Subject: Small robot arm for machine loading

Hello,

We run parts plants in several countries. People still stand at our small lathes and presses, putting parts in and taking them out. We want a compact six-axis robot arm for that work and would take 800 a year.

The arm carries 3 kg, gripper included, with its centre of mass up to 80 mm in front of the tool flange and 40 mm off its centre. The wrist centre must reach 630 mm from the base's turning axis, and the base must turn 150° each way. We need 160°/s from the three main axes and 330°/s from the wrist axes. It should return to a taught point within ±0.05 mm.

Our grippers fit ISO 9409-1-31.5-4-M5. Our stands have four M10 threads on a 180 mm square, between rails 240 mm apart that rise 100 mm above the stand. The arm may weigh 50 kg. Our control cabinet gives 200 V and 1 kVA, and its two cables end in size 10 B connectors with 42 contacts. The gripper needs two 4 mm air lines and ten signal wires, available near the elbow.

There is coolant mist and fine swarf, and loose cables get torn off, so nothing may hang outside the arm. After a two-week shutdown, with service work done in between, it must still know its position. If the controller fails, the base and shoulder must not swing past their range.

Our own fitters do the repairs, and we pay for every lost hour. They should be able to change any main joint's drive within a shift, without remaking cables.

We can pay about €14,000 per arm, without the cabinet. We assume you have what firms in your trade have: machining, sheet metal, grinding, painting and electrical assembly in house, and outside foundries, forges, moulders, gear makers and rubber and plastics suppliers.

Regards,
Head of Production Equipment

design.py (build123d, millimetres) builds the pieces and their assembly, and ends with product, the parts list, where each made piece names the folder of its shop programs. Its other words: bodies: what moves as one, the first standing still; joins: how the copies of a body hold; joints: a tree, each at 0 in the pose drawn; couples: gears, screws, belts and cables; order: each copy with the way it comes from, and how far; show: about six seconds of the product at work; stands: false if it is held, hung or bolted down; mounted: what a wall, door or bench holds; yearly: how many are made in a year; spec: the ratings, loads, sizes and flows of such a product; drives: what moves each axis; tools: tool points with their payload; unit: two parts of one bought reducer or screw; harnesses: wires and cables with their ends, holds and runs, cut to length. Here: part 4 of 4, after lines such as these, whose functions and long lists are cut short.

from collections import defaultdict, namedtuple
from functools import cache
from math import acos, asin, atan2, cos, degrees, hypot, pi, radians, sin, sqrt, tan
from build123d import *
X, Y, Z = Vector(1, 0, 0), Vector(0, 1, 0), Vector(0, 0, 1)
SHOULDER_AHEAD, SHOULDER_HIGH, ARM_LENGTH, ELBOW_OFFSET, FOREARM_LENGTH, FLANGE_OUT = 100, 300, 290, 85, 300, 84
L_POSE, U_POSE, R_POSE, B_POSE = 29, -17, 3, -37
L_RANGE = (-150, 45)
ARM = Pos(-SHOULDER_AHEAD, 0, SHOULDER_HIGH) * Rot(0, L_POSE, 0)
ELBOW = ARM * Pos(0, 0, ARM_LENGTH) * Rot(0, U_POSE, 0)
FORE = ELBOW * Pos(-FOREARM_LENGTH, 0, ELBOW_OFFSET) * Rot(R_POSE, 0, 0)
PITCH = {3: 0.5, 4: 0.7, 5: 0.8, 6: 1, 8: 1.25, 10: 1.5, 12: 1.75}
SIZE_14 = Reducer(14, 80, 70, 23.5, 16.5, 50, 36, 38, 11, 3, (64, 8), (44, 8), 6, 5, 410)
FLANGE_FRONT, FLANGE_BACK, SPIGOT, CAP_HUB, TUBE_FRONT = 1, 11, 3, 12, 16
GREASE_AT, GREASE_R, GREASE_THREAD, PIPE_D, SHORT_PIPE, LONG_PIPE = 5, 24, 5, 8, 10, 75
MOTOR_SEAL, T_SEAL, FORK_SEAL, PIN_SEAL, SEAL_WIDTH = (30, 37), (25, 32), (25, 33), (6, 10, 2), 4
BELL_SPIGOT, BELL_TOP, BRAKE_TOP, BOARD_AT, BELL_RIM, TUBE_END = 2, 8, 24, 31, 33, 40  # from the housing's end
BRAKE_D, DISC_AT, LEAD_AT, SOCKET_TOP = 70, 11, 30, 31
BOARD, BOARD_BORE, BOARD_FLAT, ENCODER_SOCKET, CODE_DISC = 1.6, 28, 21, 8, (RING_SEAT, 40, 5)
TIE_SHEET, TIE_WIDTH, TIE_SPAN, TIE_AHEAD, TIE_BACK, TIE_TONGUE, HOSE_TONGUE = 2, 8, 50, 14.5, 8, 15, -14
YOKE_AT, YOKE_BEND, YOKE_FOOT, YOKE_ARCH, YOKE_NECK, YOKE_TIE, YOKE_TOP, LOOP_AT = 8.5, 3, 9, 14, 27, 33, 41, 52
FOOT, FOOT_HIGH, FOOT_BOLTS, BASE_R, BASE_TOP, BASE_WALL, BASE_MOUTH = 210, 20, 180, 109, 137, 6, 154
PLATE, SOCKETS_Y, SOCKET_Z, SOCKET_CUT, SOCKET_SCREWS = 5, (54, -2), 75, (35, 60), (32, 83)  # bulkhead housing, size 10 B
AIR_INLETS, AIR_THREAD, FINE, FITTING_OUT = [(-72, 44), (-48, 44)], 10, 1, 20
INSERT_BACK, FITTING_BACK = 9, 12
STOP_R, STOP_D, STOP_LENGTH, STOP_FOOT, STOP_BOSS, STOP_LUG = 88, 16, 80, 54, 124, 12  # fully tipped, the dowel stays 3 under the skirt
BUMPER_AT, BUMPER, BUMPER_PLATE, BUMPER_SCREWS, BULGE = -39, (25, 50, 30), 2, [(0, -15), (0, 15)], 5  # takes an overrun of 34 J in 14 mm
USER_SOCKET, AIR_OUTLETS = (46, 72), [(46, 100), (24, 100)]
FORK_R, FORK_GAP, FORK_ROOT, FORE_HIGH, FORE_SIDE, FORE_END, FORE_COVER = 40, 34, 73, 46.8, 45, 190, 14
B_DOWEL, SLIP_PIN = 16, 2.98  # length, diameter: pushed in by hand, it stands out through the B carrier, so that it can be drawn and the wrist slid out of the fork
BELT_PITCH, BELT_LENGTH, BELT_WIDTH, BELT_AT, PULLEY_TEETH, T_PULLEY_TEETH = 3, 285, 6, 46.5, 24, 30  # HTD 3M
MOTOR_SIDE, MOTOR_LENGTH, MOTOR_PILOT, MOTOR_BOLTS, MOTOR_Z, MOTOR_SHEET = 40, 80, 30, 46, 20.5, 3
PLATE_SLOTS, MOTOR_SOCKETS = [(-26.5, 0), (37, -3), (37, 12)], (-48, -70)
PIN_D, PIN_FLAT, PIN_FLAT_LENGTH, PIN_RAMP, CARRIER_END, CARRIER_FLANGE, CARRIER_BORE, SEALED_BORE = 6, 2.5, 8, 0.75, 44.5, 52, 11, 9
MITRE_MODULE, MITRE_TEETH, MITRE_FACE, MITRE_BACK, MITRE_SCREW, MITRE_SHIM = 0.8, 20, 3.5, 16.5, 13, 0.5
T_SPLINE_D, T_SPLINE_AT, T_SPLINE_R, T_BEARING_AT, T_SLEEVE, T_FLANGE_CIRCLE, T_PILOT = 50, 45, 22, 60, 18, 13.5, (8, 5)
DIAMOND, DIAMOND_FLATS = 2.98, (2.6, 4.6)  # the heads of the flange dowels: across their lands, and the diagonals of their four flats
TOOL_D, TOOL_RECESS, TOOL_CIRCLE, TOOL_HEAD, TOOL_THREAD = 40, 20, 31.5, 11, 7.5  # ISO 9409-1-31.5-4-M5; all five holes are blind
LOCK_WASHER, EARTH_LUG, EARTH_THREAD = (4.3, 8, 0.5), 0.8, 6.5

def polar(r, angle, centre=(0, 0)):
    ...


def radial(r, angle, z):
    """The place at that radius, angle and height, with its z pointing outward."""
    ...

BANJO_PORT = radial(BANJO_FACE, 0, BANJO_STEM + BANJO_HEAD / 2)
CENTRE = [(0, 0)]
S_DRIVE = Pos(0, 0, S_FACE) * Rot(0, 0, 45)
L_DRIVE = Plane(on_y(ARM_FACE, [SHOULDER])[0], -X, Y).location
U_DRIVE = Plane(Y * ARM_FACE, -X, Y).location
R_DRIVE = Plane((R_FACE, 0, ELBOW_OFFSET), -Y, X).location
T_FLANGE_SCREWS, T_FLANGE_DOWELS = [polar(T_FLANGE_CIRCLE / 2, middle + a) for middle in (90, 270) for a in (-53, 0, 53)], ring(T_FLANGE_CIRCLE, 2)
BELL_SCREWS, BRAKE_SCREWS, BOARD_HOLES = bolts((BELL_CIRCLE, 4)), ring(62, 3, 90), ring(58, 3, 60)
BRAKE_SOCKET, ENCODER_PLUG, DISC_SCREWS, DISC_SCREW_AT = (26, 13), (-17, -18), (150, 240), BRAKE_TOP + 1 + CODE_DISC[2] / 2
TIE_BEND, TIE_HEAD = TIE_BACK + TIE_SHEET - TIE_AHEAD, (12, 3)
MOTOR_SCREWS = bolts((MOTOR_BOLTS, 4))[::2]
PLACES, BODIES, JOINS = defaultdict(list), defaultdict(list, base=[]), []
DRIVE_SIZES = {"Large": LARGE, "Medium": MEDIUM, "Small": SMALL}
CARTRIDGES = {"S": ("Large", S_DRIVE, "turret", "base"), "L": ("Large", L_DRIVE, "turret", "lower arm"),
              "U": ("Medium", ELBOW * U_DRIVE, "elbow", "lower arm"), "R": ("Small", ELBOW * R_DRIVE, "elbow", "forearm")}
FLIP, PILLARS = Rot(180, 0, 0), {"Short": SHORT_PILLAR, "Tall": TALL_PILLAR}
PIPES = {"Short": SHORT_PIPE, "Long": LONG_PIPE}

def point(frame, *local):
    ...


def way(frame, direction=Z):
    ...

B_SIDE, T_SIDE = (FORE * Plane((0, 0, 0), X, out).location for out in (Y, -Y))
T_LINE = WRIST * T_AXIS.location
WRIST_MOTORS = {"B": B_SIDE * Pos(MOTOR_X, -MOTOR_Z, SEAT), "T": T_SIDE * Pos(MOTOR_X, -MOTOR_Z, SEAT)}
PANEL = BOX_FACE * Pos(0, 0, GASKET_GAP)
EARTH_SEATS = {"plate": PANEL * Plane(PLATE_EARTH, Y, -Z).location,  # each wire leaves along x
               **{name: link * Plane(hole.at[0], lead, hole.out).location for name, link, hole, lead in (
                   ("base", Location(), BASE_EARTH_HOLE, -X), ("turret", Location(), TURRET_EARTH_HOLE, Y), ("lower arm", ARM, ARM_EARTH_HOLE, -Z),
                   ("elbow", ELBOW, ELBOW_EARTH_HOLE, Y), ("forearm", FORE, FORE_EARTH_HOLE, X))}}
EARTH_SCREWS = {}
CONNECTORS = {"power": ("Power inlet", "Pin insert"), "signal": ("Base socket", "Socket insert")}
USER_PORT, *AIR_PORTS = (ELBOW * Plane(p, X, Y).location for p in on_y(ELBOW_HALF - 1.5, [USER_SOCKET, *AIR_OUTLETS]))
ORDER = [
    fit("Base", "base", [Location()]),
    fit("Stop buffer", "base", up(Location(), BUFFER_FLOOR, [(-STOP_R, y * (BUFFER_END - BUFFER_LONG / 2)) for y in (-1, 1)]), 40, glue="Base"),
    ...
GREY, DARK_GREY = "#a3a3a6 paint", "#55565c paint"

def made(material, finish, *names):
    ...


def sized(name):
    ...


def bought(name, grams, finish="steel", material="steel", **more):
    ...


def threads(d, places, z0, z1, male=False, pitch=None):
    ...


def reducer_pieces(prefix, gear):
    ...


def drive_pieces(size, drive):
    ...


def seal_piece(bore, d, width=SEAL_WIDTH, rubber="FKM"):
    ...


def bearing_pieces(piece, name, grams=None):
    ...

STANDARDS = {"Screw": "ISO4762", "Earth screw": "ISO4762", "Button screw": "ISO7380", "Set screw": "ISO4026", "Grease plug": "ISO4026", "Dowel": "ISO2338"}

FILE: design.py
BRAKE, WRIST_MOTOR = "spring-applied brake 24 V 7 W, 2 N m", "AC servo motor 40 square, 200 V 50 W, with 24 V brake of 0.32 N m and absolute encoder; tapped flange and short shaft to order"
T_RATIO = 80  # 64:1 from the motor, whose belt steps up
T_REDUCER = f"strain wave reducer, short cup set, size 14, {T_RATIO}:1, 5.4 N m rated, 16 N m peak, to 8500 rpm"
BASE_SOCKET, POWER_INLET = (f"heavy-duty bulkhead {kind} crimp contacts and leading earth, 250 V 10 A" for kind in ("socket 10 B, 42 female", "inlet 10 B, 42 male"))
PIECES = {
    **made("cast iron", DARK_GREY, "Base"),
    **made("mild steel S235", DARK_GREY, "Connector plate"),
    **made("steel DC01", DARK_GREY, "Base cover", "Battery cover"),
    **made("aluminium A356", GREY, "Turret", "Shoulder cover", "Lower arm", "Lower arm cover", "Elbow housing", "Elbow cover", "Rear cover", "Nose cover", "Forearm", "Forearm cover", "Wrist body"),
    # The foundry delivers the A356 castings heat treated to T6, which has no step in their routes
    **made("aluminium 5052-H32", GREY, "Turret cover"),
    **made("aluminium 6061-T6", GREY, "Wrist nose", *sized("drive housing")),
    **made("aluminium 6061-T6", "aluminium", *sized("output cap"), "End bell", "B carrier", "T carrier", "Pulley", "T motor pulley"),
    **made("steel C45", "steel", *sized("motor shaft"), "Trunnion", "B shaft", "T shaft"),
    **made("steel C45", "blackened steel", "Roll flange", "Tool flange"),
    **made("stainless steel 304", "stainless steel", *sized("cable tube")),
    **made("PTFE", "white plastic", *sized("tube liner")),
    **made("steel DC01", "zinc steel", "Motor plate"),
    **made("structural steel S355", "zinc steel", "Tie bridge", "Tie bracket", "Tie yoke", "Tie loop", "Bearing retainer"),
    **made("TPU", "black rubber", "Stop buffer"),  # polyurethane, 95 Shore A
    **made("rubber NBR", "black rubber", *(name for name in PLACES if name.endswith("gasket"))),
    **made("FR4", "green", "Battery board"),
    **{name: piece for size, drive in DRIVE_SIZES.items() for name, piece in drive_pieces(size, drive).items()},
    **reducer_pieces("B", SIZE_14),
    "T circular spline": bought(T_REDUCER, 40), "T wave generator": bought(T_REDUCER, 28),
    "T flexspline": bought(T_REDUCER, 22, "blackened steel", threads=threads(3, T_FLANGE_SCREWS, T_BEARING_AT, T_BEARING_AT - 6)),
    "Brake body": bought(BRAKE, 300, "zinc steel", threads=threads(3, BOARD_HOLES, BRAKE_TOP, BRAKE_TOP - 6.5)),
    "Brake disc": bought(BRAKE, 15, "blackened steel"),
    "Encoder head": bought("inductive absolute servo encoder, hollow, 17 bit, counts turns on a 3.6 V battery to 6000 rpm, 5 V 0.1 A, RS-485", 22, "black plastic", "PBT-GF30"),
    "Code disc": bought("code disc on a hub for the inductive encoder, bore 27", 10, "aluminium", "aluminium",
                        threads=[{"male": False, "d": 3, "pitch": PITCH[3], **{key: point(radial(d / 2, angle, CODE_DISC[2] / 2), 0, 0, 0) for key, d in zip(("to", "from"), CODE_DISC)}} for angle in DISC_SCREWS]),
    "Wave washer": bought("wave washer for a 6806 bearing, 2.5 high when free, 150 N as fitted", 1, "blackened steel", "spring steel", flexible=True),
    "Wrist motor frame": bought(WRIST_MOTOR, 470, "black paint", "aluminium", threads=threads(3, MOTOR_SCREWS, 0, -7)), "Wrist motor rotor": bought(WRIST_MOTOR, 90),
    "Belt": bought(f"toothed belt HTD {BELT_LENGTH}-3M-{BELT_WIDTH}", 4, "black rubber", "rubber CR"),
    "T belt": bought(f"toothed belt HTD {BELT_LENGTH + (T_PULLEY_TEETH - PULLEY_TEETH) * BELT_PITCH // 2}-3M-{BELT_WIDTH}", 4, "black rubber", "rubber CR"),
    "Mitre shim": bought(f"shim washer {PIN_D} x 8 x {MITRE_SHIM}, chosen in steps of 0.05 to set the backlash", 0.1),
    "Mitre gear": bought(f"hardened and lapped mitre gear, module {MITRE_MODULE}, {MITRE_TEETH} teeth", 8,
                         threads=[{"male": False, "d": 3, "pitch": PITCH[3], "from": [6, 0, MITRE_SCREW], "to": [PIN_D / 2, 0, MITRE_SCREW]}]),
    **bearing_pieces("Motor bearing", "ball bearing 6806 ZZ, 30 x 42 x 7", 24), **bearing_pieces("Flange bearing", "crossed roller bearing 20 x 36 x 8", 40),
    **bearing_pieces("Wrist bearing", "BEARING 686"), **bearing_pieces("Fork bearing", "BEARING 6805"),  # both with contact seals (2RS)
    "Motor seal": seal_piece(*MOTOR_SEAL), "Flange seal": seal_piece(*T_SEAL, rubber="NBR"), "Fork seal": seal_piece(*FORK_SEAL, rubber="NBR"), "Wrist shaft seal": seal_piece(*PIN_SEAL, rubber="NBR"),
    "Earth lock washer": bought("toothed lock washer DIN 6797 A, M4", 0.1, "zinc steel", "spring steel"),
    "Stop dowel": bought(f"hardened dowel, {STOP_D} m6 x {STOP_LENGTH}", 126), "Flange dowel": bought(f"hardened diamond locating pin, shank 3 m6 x 4, head {DIAMOND} x 4", 0.4),
    "Bumper": bought(f"polyurethane block buffer {BUMPER[0]} x {BUMPER[1]} x {BUMPER[2]}, 70 Shore A, on a steel plate", 57, "black rubber", "TPU"),
    "Grease banjo": bought(f"banjo grease elbow M{GREASE_THREAD}, long", 12, "zinc steel", threads=[
        *threads(GREASE_THREAD, CENTRE, 0, -5, True), {"male": False, "d": GREASE_THREAD, "pitch": PITCH[GREASE_THREAD], "from": point(BANJO_PORT, 0, 0, 0), "to": point(BANJO_PORT, 0, 0, -6.5)}]),
    **{f"{name} grease pipe": bought(f"grease nipple extension M{GREASE_THREAD}, {PIPE_D} x {length}", 0.35 * length, "zinc steel",
                                     threads=threads(GREASE_THREAD, CENTRE, 0, -5, True) + threads(GREASE_THREAD, CENTRE, length, length - 6.5))
       for name, length in PIPES.items()},
    **{f"{name} pillar": bought(f"hexagon spacer M3 x {length}, male and female", 0.17 * length, "brass", "brass",
                                threads=threads(3, CENTRE, 0, -5, True) + threads(3, CENTRE, length, length - 5.5))
       for name, length in PILLARS.items()},
    "Base socket": bought(BASE_SOCKET, 70, "grey paint", "aluminium"), "Socket insert": bought(BASE_SOCKET, 60, "grey plastic", "PC"),
    "Power inlet": bought(POWER_INLET, 70, "grey paint", "aluminium"), "Pin insert": bought(POWER_INLET, 55, "grey plastic", "PC"),
    "Air union": bought("rotary push-in bulkhead union for 4 mm hose, M10 x 1", 14, "nickel", "brass",  # its inner collet swivels on a ball bearing, which is not drawn
                        threads=threads(AIR_THREAD, CENTRE, 0, -FITTING_BACK, True, FINE)),
    "User socket": bought("M12 panel socket with flying leads, 12 pins, 30 V 1.5 A", 16, "nickel", "brass", threads=threads(12, CENTRE, 0, -FITTING_BACK, True, FINE)),
    **{name: {"bought": f"{STANDARDS[kind]} {size}"} for name in PLACES for kind, _, size in [name.rpartition(" ")] if kind in STANDARDS},
    "Dowel 3x16": bought(f"hardened slip-fit dowel, {SLIP_PIN} x {B_DOWEL}", 0.9)}


def hinge(name, on, moves, frame, axis=Z, travel=None, pose=0):
    joint = {"name": name, "type": "hinge", "on": on, "moves": moves, "at": point(frame, 0, 0, 0), "axis": way(frame, axis)}
    return {**joint, "range": [end - pose for end in travel]} if travel else joint


def reduction(axis, size, copy, sense):
    ratio = sense * (DRIVE_SIZES[size].gear.ratio + 1)
    return {"follows": f"{axis} rotor", "drive": axis, "ratio": ratio, "between": [f"{size} wave generator-{copy}", f"{size} circular spline-{copy}"], "unit": True}


def servo(axis, fixed, moving, rated, peak, speed):
    return {"joint": axis, "by": [fixed, moving], "rated": rated, "peak": peak, "speed": speed, "brake": True}


# Wiring. The cabinet holds the breaker, the current-limited amplifiers, the fused brake and encoder supplies and the stop circuit, whose contactors cut the motors and the brakes.
#   200 V three-phase from each amplifier, power socket: S and L 2.8 A (8.5 peak), U and R 2.1 A, B and T 0.6 A; each motor and link has its own earth.
#   24 V brake outputs, power socket: 0.3 A each.
#   5 V and an RS-485 pair for each encoder, encoder socket: 0.1 A each. With the 5 V off, the battery board feeds only the turn counters, 0.1 mA in all.
#   Ten user wires, encoder socket: 24 V, 1 A, to the socket on the elbow. Two air lines, 0.5 MPa, go to the unions beside it.
# All earths meet in one splice behind the inlet's leading earth contact. Each pair's screen has a contact of its own from the encoder to the cabinet.
# Through the joints the wires lie loose and greased in PTFE liners, so that each twists on its own, and they are tied with the joint at the middle of its range.
# The hoses are tied only in the turret and the lower arm. Across S and U they run free to rotary unions, so that they turn there and do not twist.
# Every harness is finished and tested on the bench: its plugs pass the joints' bores one after the other.
MOTOR_WIRES = {"S": ("AWG20", 2.8), "L": ("AWG20", 2.8), "U": ("AWG22", 2.1), "R": ("AWG22", 2.1), "B": ("AWG24", 0.6), "T": ("AWG24", 0.6)}
EARTH_WIRE, USER_WIRES = "AWG20 PTFE flex green-yellow", range(1, 11)
PAIRS = {"U_power": "Micro-Fit 2x4", "R_power": "Micro-Fit 2x3", "B_power": "Micro-Fit 2x4", "T_power": "Micro-Fit 2x3", **{f"{axis}_signal": "DF11 2x4" for axis in "URBT"}, "user": "DF11 2x5"}
WRIST_PAIRS = [name for name in PAIRS if name[0] in WRIST_MOTORS]
PAIRS_AT = {  # plug pairs under the turret's cover and under the rear cover; z points on toward the wrist
    **{f"turret_{name}": Plane((56 + 13 * (k % 3), -20, 212 + 17 * (k // 3)), Z, Y).location for k, name in enumerate(PAIRS)},
    **{f"elbow_{name}": ELBOW * Pos(124, 12 * k - 24, 51) for k, name in enumerate([*WRIST_PAIRS, "user"])}}
LINK_EARTHS = {"arm_earth": "U_power.7", "elbow_earth": "U_power.8", "forearm_earth": "B_power.7"}
REARS = {axis: at * Pos(0, 0, DRIVE_SIZES[size].end) for axis, (size, at, *_) in CARTRIDGES.items()}


def plug(copy, kind, frame, place, out=Z, row=X, **more):
    return {"on": copy, "by": kind, "at": point(frame, *place), "out": way(frame, out), "row": way(frame, row), **more}


def tie(piece, number, place, along):
    frame = PLACES[piece][number - 1]
    return {"tie": f"{piece}-{number}", "at": point(frame, *place), "along": way(frame, along)}


def braided(*via):
    return {"via": list(via), "cover": "braid"}


def bracket_tie(number, bundle):
    return tie("Tie bracket", number, (TIE_BEND - 2 * TIE_SHEET - bundle / 2, 0, 8.5), Z)


def yoke_tie(number, bundle):
    return tie("Tie yoke", number, (YOKE_AT - bundle / 2, 0, YOKE_TIE), Z)


def earth_lug(name):
    return plug(EARTH_SCREWS[name], "ring M4", EARTH_SEATS[name], (0, 0, LOCK_WASHER[2]), X, Z)


def pair_halves(link, names, other, out):
    return {end: {"by": PAIRS[name], "body": link, "mates": f"{other}.{end}", "at": point(PAIRS_AT[end], 0, 0, 0), "out": way(PAIRS_AT[end], out), "row": way(PAIRS_AT[end], X),
                  "keyed": "axis letter on a sleeve"} for name in names for end in [f"{link}_{name}"]}


def pins(end, first, count):
    return [f"{end}.{first + k}" for k in range(count)]


def motor_wires(axis, sources, targets):
    """Three phases, earth and the brake's two leads."""
    gauge, amps = MOTOR_WIRES[axis]
    kinds = [*((f"{axis}_{phase}", f"{gauge} PTFE flex {colour}", amps) for phase, colour in zip("UVW", ("red", "white", "blue"))), ("PE", f"{gauge} PTFE flex green-yellow"),
             (f"{axis}_BRAKE+", "AWG26 PTFE flex brown", 0.3), (f"{axis}_BRAKE-", "AWG26 PTFE flex black", 0.3)]
    return [[net, source, target, *kind] for (net, *kind), source, target in zip(kinds, sources, targets)]


def encoder_wires(sources, targets):
    kinds = [("+5V", "AWG26 PTFE flex red", 0.1), ("GND", "AWG26 PTFE flex black", 0.1), ("BAT", "AWG28 PTFE flex orange", 0.001), ("GND", "AWG28 PTFE flex violet", 0.001)]
    return [[net, source, target, *kind] for (net, *kind), source, target in zip(kinds, sources, targets)]


def data_pair(axis, source, first, target, last):
    """Fine, to bear the twist; its cores are crimped folded double."""
    cores = [(f"{axis}_DATA+", "blue", 0.03), (f"{axis}_DATA-", "white", 0.03), (f"{axis}_SCREEN", "screen")]
    return {"kind": "2x0.08 screened twisted pair robot cable", "d": 1.7, "from": source, "to": target, "cores": [[net, str(first + k), str(last + k), *kind] for k, (net, *kind) in enumerate(cores)]}


def through(axis, place=(3, 0), rear=TUBE_END):
    """In a cartridge's tube the wires lie on the yoke's side, and the hoses on the other."""
    return [point(CARTRIDGES[axis][1], *place, -TUBE_FRONT - 3), point(REARS[axis], *place, rear)]


def cartridge_plugs(axis):
    size, k = CARTRIDGES[axis][0], list(CARTRIDGES).index(axis) + 1
    return {f"{axis}_motor": plug(f"{size} stator-{1 + (axis == 'L')}", "Micro-Fit 2x2", REARS[axis], (LEAD_AT, 0, SOCKET_TOP)),
            f"{axis}_brake": plug(f"Brake body-{k}", "JST XH 2", REARS[axis], (*BRAKE_SOCKET, SOCKET_TOP), row=Y),
            f"{axis}_encoder": plug(f"Encoder head-{k}", "JST PH 7", REARS[axis], (*ENCODER_PLUG, BOARD_AT + ENCODER_SOCKET))}


def cartridge_leads(axis):
    """From the yoke's tie down to the cartridge's own sockets."""
    return [braided(axis, length, point(REARS[axis], *crest), f"{axis}_{name}") for name, length, crest in (("motor", 70, (19, -4, 79)), ("brake", 75, (15, 9, 78)), ("encoder", 70, (-9, -14, 78)))]


def axis_targets(axis, own, link):
    """An axis's power pins and its signal plug: on its own cartridge, or in the pairs of that link."""
    return (pins(f"{axis}_motor", 1, 4) + pins(f"{axis}_brake", 1, 2), f"{axis}_encoder") if axis in own else (pins(f"{link}_{axis}_power", 1, 6), f"{link}_{axis}_signal")


def user_wires(source, first, target):
    return [[f"USER{k}", f"{source}.{first + k - 1}", f"{target}.{k}", "AWG26 PTFE flex grey", 1] for k in USER_WIRES]


def harness(name, ends, runs, **more):
    return {"name": name, "after": "T belt-1", "ends": ends, "runs": runs, **more}


def base_harness():
    """From the connector plate through S to the S and L cartridges and the plug pairs in the turret."""
    ends = {name: {"on": f"{shell}-1", "drawn": f"{insert}-1", "by": "heavy-duty 42", "amps": 10, "keyed": "one has pins, the other sockets",
                   "at": point(PANEL, y, SOCKET_Z, PLATE - INSERT_BACK), "out": way(PANEL, -Z)} for (name, (shell, insert)), y in zip(CONNECTORS.items(), SOCKETS_Y)}
    ends["battery"] = {"board": "Battery board-1", "ref": "J1"}
    ends["earths"] = {"by": "splice", "at": point(PANEL, SOCKETS_Y[0], SOCKET_Z, -30), "along": way(PANEL, -Z)}
    earths = {f"{name}_earth": earth_lug(name) for name in ("plate", "base", "turret")}
    ends.update(earths, **cartridge_plugs("S"), **cartridge_plugs("L"), **pair_halves("turret", PAIRS, "Arm harness", -Z))
    wires = [["PE", "power.PE", "earths.1", "AWG16 PTFE flex green-yellow"], *user_wires("signal", 31, "turret_user"),
             *(["PE", "earths.1", end, EARTH_WIRE] for end in (*(f"{name}.1" for name in earths), *(f"turret_{pin}" for pin in LINK_EARTHS.values())))]
    cables = []
    for k, axis in enumerate(MOTOR_WIRES):
        motor, encoder = axis_targets(axis, "SL", "turret")
        wires += motor_wires(axis, [*pins("power", 5 * k + 1, 3), "earths.1", *pins("power", 5 * k + 4, 2)], motor)
        wires += encoder_wires(pins("signal", 5 * k + 1, 2) + pins("battery", 2 * k + 1, 2), pins(encoder, 1, 4))
        cables.append(data_pair(axis, "signal", 5 * k + 3, encoder, 5))
    holds = {"base": tie("Tie bridge", 1, (7.5, 0, 8.2), X), "S": yoke_tie(1, 12), "L_fork": {"at": point(REARS["L"], -5, 36, 62), "along": way(REARS["L"], X)}}
    runs = [
        braided("power", 27, "earths"), braided("earths", 177, "base"), braided("signal", 186, [142, -30, 40], "base"), ["battery", 182, "base"],
        ["earths", 52, "plate_earth"], ["base", 78, "base_earth"], ["S", 48, "turret_earth"],
        ["base", 350, [46, 0, 64], [42, 1, 38], [22, 2, 22], [2, 2, 40], *through("S"), "S"], *cartridge_leads("S"),
        braided("S", 150, [-14, 18, 294], [-46, 62, 306], "L_fork"), ["L_fork", 65, "L_motor"], ["L_fork", 55, "L_brake"], braided("S", 148, [-12, 20, 292], [-58, 74, 284], "L_encoder"),
        *(["S", 142 + 4 * (k % 3) - 8 * (k // 3), [8, -14, 292], point(PAIRS_AT[f"turret_{name}"], 16, -4, -26), f"turret_{name}"] for k, name in enumerate(PAIRS))]
    return harness("Base harness", ends, runs, holds=holds, wires=wires, cables=cables)


def arm_harness():
    """From the plug pairs in the turret through L and U to the U and R cartridges and the plug pairs in the elbow."""
    ends = {**pair_halves("turret", PAIRS, "Base harness", Z), **pair_halves("elbow", WRIST_PAIRS, "Wrist harness", -Z), **pair_halves("elbow", ["user"], "User lead", -Z),
            **cartridge_plugs("U"), **cartridge_plugs("R"), "arm_earth": earth_lug("lower arm"), "elbow_earth": earth_lug("elbow")}
    wires = [*(["PE", f"turret_{pin}", f"{name}.1" if name in ends else f"elbow_{pin}", EARTH_WIRE] for name, pin in LINK_EARTHS.items()), *user_wires("turret_user", 1, "elbow_user")]
    cables = []
    for axis in "URBT":
        motor, encoder = axis_targets(axis, "UR", "elbow")
        wires += motor_wires(axis, pins(f"turret_{axis}_power", 1, 6), motor) + encoder_wires(pins(f"turret_{axis}_signal", 1, 4), pins(encoder, 1, 4))
        cables.append(data_pair(axis, f"turret_{axis}_signal", 5, encoder, 5))
    holds = {"loop": tie("Tie loop", 1, (LOOP_AT, 0, 7.2), Y), "L": yoke_tie(2, 11), **{f"arm{k}": tie("Tie bridge", k + 1, (7.5, 0, 7.2), X) for k in (1, 2)}, "U": yoke_tie(3, 11),
             "R_fork": {"at": point(ELBOW, 54, 18, 24), "along": way(ELBOW, Vector(0.6, -0.8, 0))}, "rear": bracket_tie(1, 8)}
    runs = [
        *([f"turret_{name}", 84 + 5 * (k % 3) - 10 * (k // 3), "loop"] for k, name in enumerate(PAIRS)),
        braided("loop", 230, [5, 66, 258], [-35, 82, 280], [-54, 108, 296], [-78, 128, SHOULDER_HIGH], "L"),
        ["L", 276, *through("L")[::-1], point(ARM, -2, -116, 5), point(ARM, 0, -131, 32), "arm1"], braided("arm1", 53, "arm2"), ["arm2", 90, "arm_earth"],
        ["arm2", 339, point(ARM, 0, -131, ARM_LENGTH - 30), point(ARM, -2, -116, ARM_LENGTH - 4), *through("U"), "U"], *cartridge_leads("U"),
        braided("U", 120, point(ELBOW, 13, 83, 4), point(ELBOW, 33, 58, 14), "R_fork"), ["R_fork", 62, "elbow_earth"], braided("R_fork", 35, "rear"),
        *(["R_fork", length, point(ELBOW, *crest), f"R_{name}"] for name, length, crest in (("motor", 105, (42, -26, 70)), ("brake", 100, (40, -22, 58)), ("encoder", 100, (36, 12, 70)))),
        *(["rear", 64, f"elbow_{name}"] for name in (*WRIST_PAIRS, "user"))]
    return harness("Arm harness", ends, runs, holds=holds, wires=wires, cables=cables)


def wrist_harness():
    """From the plug pairs in the elbow through R to the wrist motors."""
    ends = {"forearm_earth": earth_lug("forearm"), **pair_halves("elbow", WRIST_PAIRS, "Arm harness", Z)}
    wires, cables = [["PE", f"elbow_{LINK_EARTHS['forearm_earth']}", "forearm_earth.1", EARTH_WIRE]], []
    for n, (axis, at) in enumerate(WRIST_MOTORS.items()):
        for name, kind, z in zip(("motor", "encoder"), ("Micro-Fit 2x3", "JST PH 7"), MOTOR_SOCKETS):
            ends[f"{axis}_{name}"] = plug(f"Wrist motor frame-{n + 1}", kind, at, (MOTOR_SIDE / 2 + 7, 0, z), X, Y, keyed="axis letter on a sleeve")
        wires += motor_wires(axis, pins(f"elbow_{axis}_power", 1, 6), pins(f"{axis}_motor", 1, 6)) + encoder_wires(pins(f"elbow_{axis}_signal", 1, 4), pins(f"{axis}_encoder", 1, 4))
        cables.append(data_pair(axis, f"elbow_{axis}_signal", 5, f"{axis}_encoder", 5))
    runs = [*(braided(f"elbow_{name}", 54, "R") for name in WRIST_PAIRS), ["R", 240, point(ELBOW, 20, 0, ELBOW_OFFSET), point(FORE, FORE_END, 0, 0), "fore"], ["fore", 132, "forearm_earth"],
            *(braided("fore", length, f"{axis}_{name}") for axis in WRIST_MOTORS for name, length in (("motor", 46), ("encoder", 65)))]
    return harness("Wrist harness", ends, runs, holds={"R": bracket_tie(2, 9), "fore": tie("Tie bridge", 4, (7.5, 0, -3.5), X)}, wires=wires, cables=cables)


def user_lead():
    ends = {"socket": plug("User socket-1", "lead", USER_PORT, (0, 0, -FITTING_BACK), -Z, pitch=1), **pair_halves("elbow", ["user"], "Arm harness", Z)}
    return harness("User lead", ends, [["socket", 104, point(ELBOW, 90, 26, 76), "elbow_user"]], wires=user_wires("elbow_user", 1, "socket"))


def air_line(k):
    hand, (x, z) = 2 * k - 3, AIR_OUTLETS[k - 1]
    ends = {"plate": plug(f"Air union-{k + 2}", "fitting", PANEL, (*AIR_INLETS[k - 1], PLATE - FITTING_BACK), -Z),
            "elbow": plug(f"Air union-{k}", "fitting", AIR_PORTS[k - 1], (0, 0, -FITTING_BACK), -Z)}
    holds = {"turret": tie("Tie yoke", 1, (YOKE_AT - 2.6, 22, 20.5 - 2.4 * hand), Vector(1, 5, 2).normalized()),
             **{f"arm{n}": tie("Tie bridge", n + 1, (7.5, HOSE_TONGUE + 2.3 * hand, 4.4), X) for n in (1, 2)}}
    beside = (-5, 2.2 * hand)
    runs = [["plate", 448 - hand, [130, 6 * hand - 46, 44], [40, 4 * hand - 30, 44], [-2 - 2 * hand, hand - 12, 70], through("S", beside)[0], through("S", polar(6.5, 140 - 20 * hand))[1], "turret"],
            ["turret", 460, [-42, 60, 284 - 3 * hand], [-56, 100, 304 + 3 * hand], [-78, 116, 310 + 3 * hand], *through("L", beside, 82)[::-1], point(ARM, 11 - 2.3 * hand, -126, 26), "arm1", 53, "arm2"],
            ["arm2", 520, point(ARM, 11 - 2.3 * hand, -127, ARM_LENGTH - 28), *through("U", beside, 60), point(ELBOW, 18, 76, 16 + 3 * hand), point(ELBOW, 28, 52, 32),
             point(ELBOW, x, 12, 68), point(ELBOW, x, 20, z - 4), "elbow"]]
    return harness(f"Air line {k}", ends, runs, holds=holds, cables=[{"kind": "PU hose", "d": 4, "from": "plate", "to": "elbow"}])


product = {
    "name": "Six-axis industrial robot arm, 3 kg",
    "yearly": 800,
    "pieces": PIECES,
    "bodies": dict(BODIES),
    "joins": JOINS,
    "joints": [
        hinge("S", "base", "turret", S_DRIVE, Z, (-170, 170)),
        hinge("L", "turret", "lower arm", L_DRIVE, Z, L_RANGE, L_POSE),
        hinge("U", "lower arm", "elbow", ELBOW * U_DRIVE, Z, (-80, 210), U_POSE),  # a little further down the wrist meets the shoulder drum, wherever L stands
        hinge("R", "elbow", "forearm", ELBOW * R_DRIVE, Z, (-190, 190), R_POSE),
        hinge("B", "forearm", "wrist", FORE, Y, (-125, 125), B_POSE),
        hinge("T", "wrist", "flange", T_LINE * Pos(0, 0, T_BEARING_AT), Z, (-360, 360)),
        *(hinge(f"{axis} rotor", case, f"{axis} rotor", at) for axis, (_, at, case, _) in CARTRIDGES.items()),
        hinge("B input", "forearm", "B input", B_SIDE), hinge("T input", "wrist", "T input", T_LINE),
        # The cross shaft runs in the trunnion on the B axis; its turn is counted from the wrist, and B's share is left to the T drive
        hinge("T cross shaft", "wrist", "T cross shaft", T_SIDE),
        *(hinge(f"{axis} rotor", "forearm", f"{axis} rotor", at) for axis, at in WRIST_MOTORS.items())],
    "couples": [
        reduction("S", "Large", 1, -1), reduction("L", "Large", 2, 1), reduction("U", "Medium", 1, -1), reduction("R", "Small", 1, 1),
        {"follows": "B input", "drive": "B", "ratio": -SIZE_14.ratio, "between": ["B wave generator-1", "B flexspline-1"], "unit": True},
        {"follows": "B rotor", "drive": "B input", "between": ["Pulley-3", "Pulley-1"], "belt": "Belt-1"},
        {"follows": "T input", "drive": "T", "ratio": -T_RATIO, "between": ["T wave generator-1", "T flexspline-1"], "unit": True},
        {"follows": "T cross shaft", "drive": "T input", "ratio": -1, "between": ["Mitre gear-2", "Mitre gear-1"]},
        {"follows": "T rotor", "drive": "T cross shaft", "between": ["T motor pulley-1", "Pulley-2"], "belt": "T belt-1"}],
    "drives": [
        servo("S", "Large stator-1", "Large rotor-1", 87, 217, 210), servo("L", "Large stator-2", "Large rotor-2", 87, 217, 180),
        servo("U", "Medium stator-1", "Medium rotor-1", 52, 113, 225), servo("R", "Small stator-1", "Small rotor-1", 18, 54, 375),
        servo("B", "Wrist motor frame-1", "Wrist motor rotor-1", 8.6, 25, 375), {**servo("T", "Wrist motor frame-2", "Wrist motor rotor-2", 5.2, 15, 500), "with": "B"}],
    "tools": [{"on": "Tool flange-1", "at": point(T_LINE, 0, 0, FLANGE_OUT), "payload_kg": 3}],
    "harnesses": [base_harness(), arm_harness(), wrist_harness(), user_lead(), air_line(1), air_line(2)],
    "order": ORDER,
    "show": [
        {"move": {"S": 55, "L": -59, "U": 32, "R": -3, "B": -55}, "seconds": 1.2},
        {"move": {"L": -84, "U": 37, "B": -18}, "seconds": 0.7},
        {"move": {"L": -49, "U": 32, "B": -48}, "seconds": 0.7},
        {"move": {"S": -120, "R": 87, "B": 92, "T": 180}, "seconds": 1.6},
        {"move": {"L": -74, "U": 62, "B": 37, "T": -90}, "seconds": 0.9},
        {"move": {"S": 0, "L": 0, "U": 0, "R": 0, "B": 0, "T": 0}, "seconds": 1.3}],
    "stands": False,
    "mounted": ["Base-1"],
    "spec": {"grams": 45000, "volts": 200, "watts": 1000, "mates": [["Tool flange-1", f"PCD {TOOL_CIRCLE}"], ["Base-1", f"holes {FOOT_BOLTS}"]]},  # watts: the cabinet's 1 kVA
}
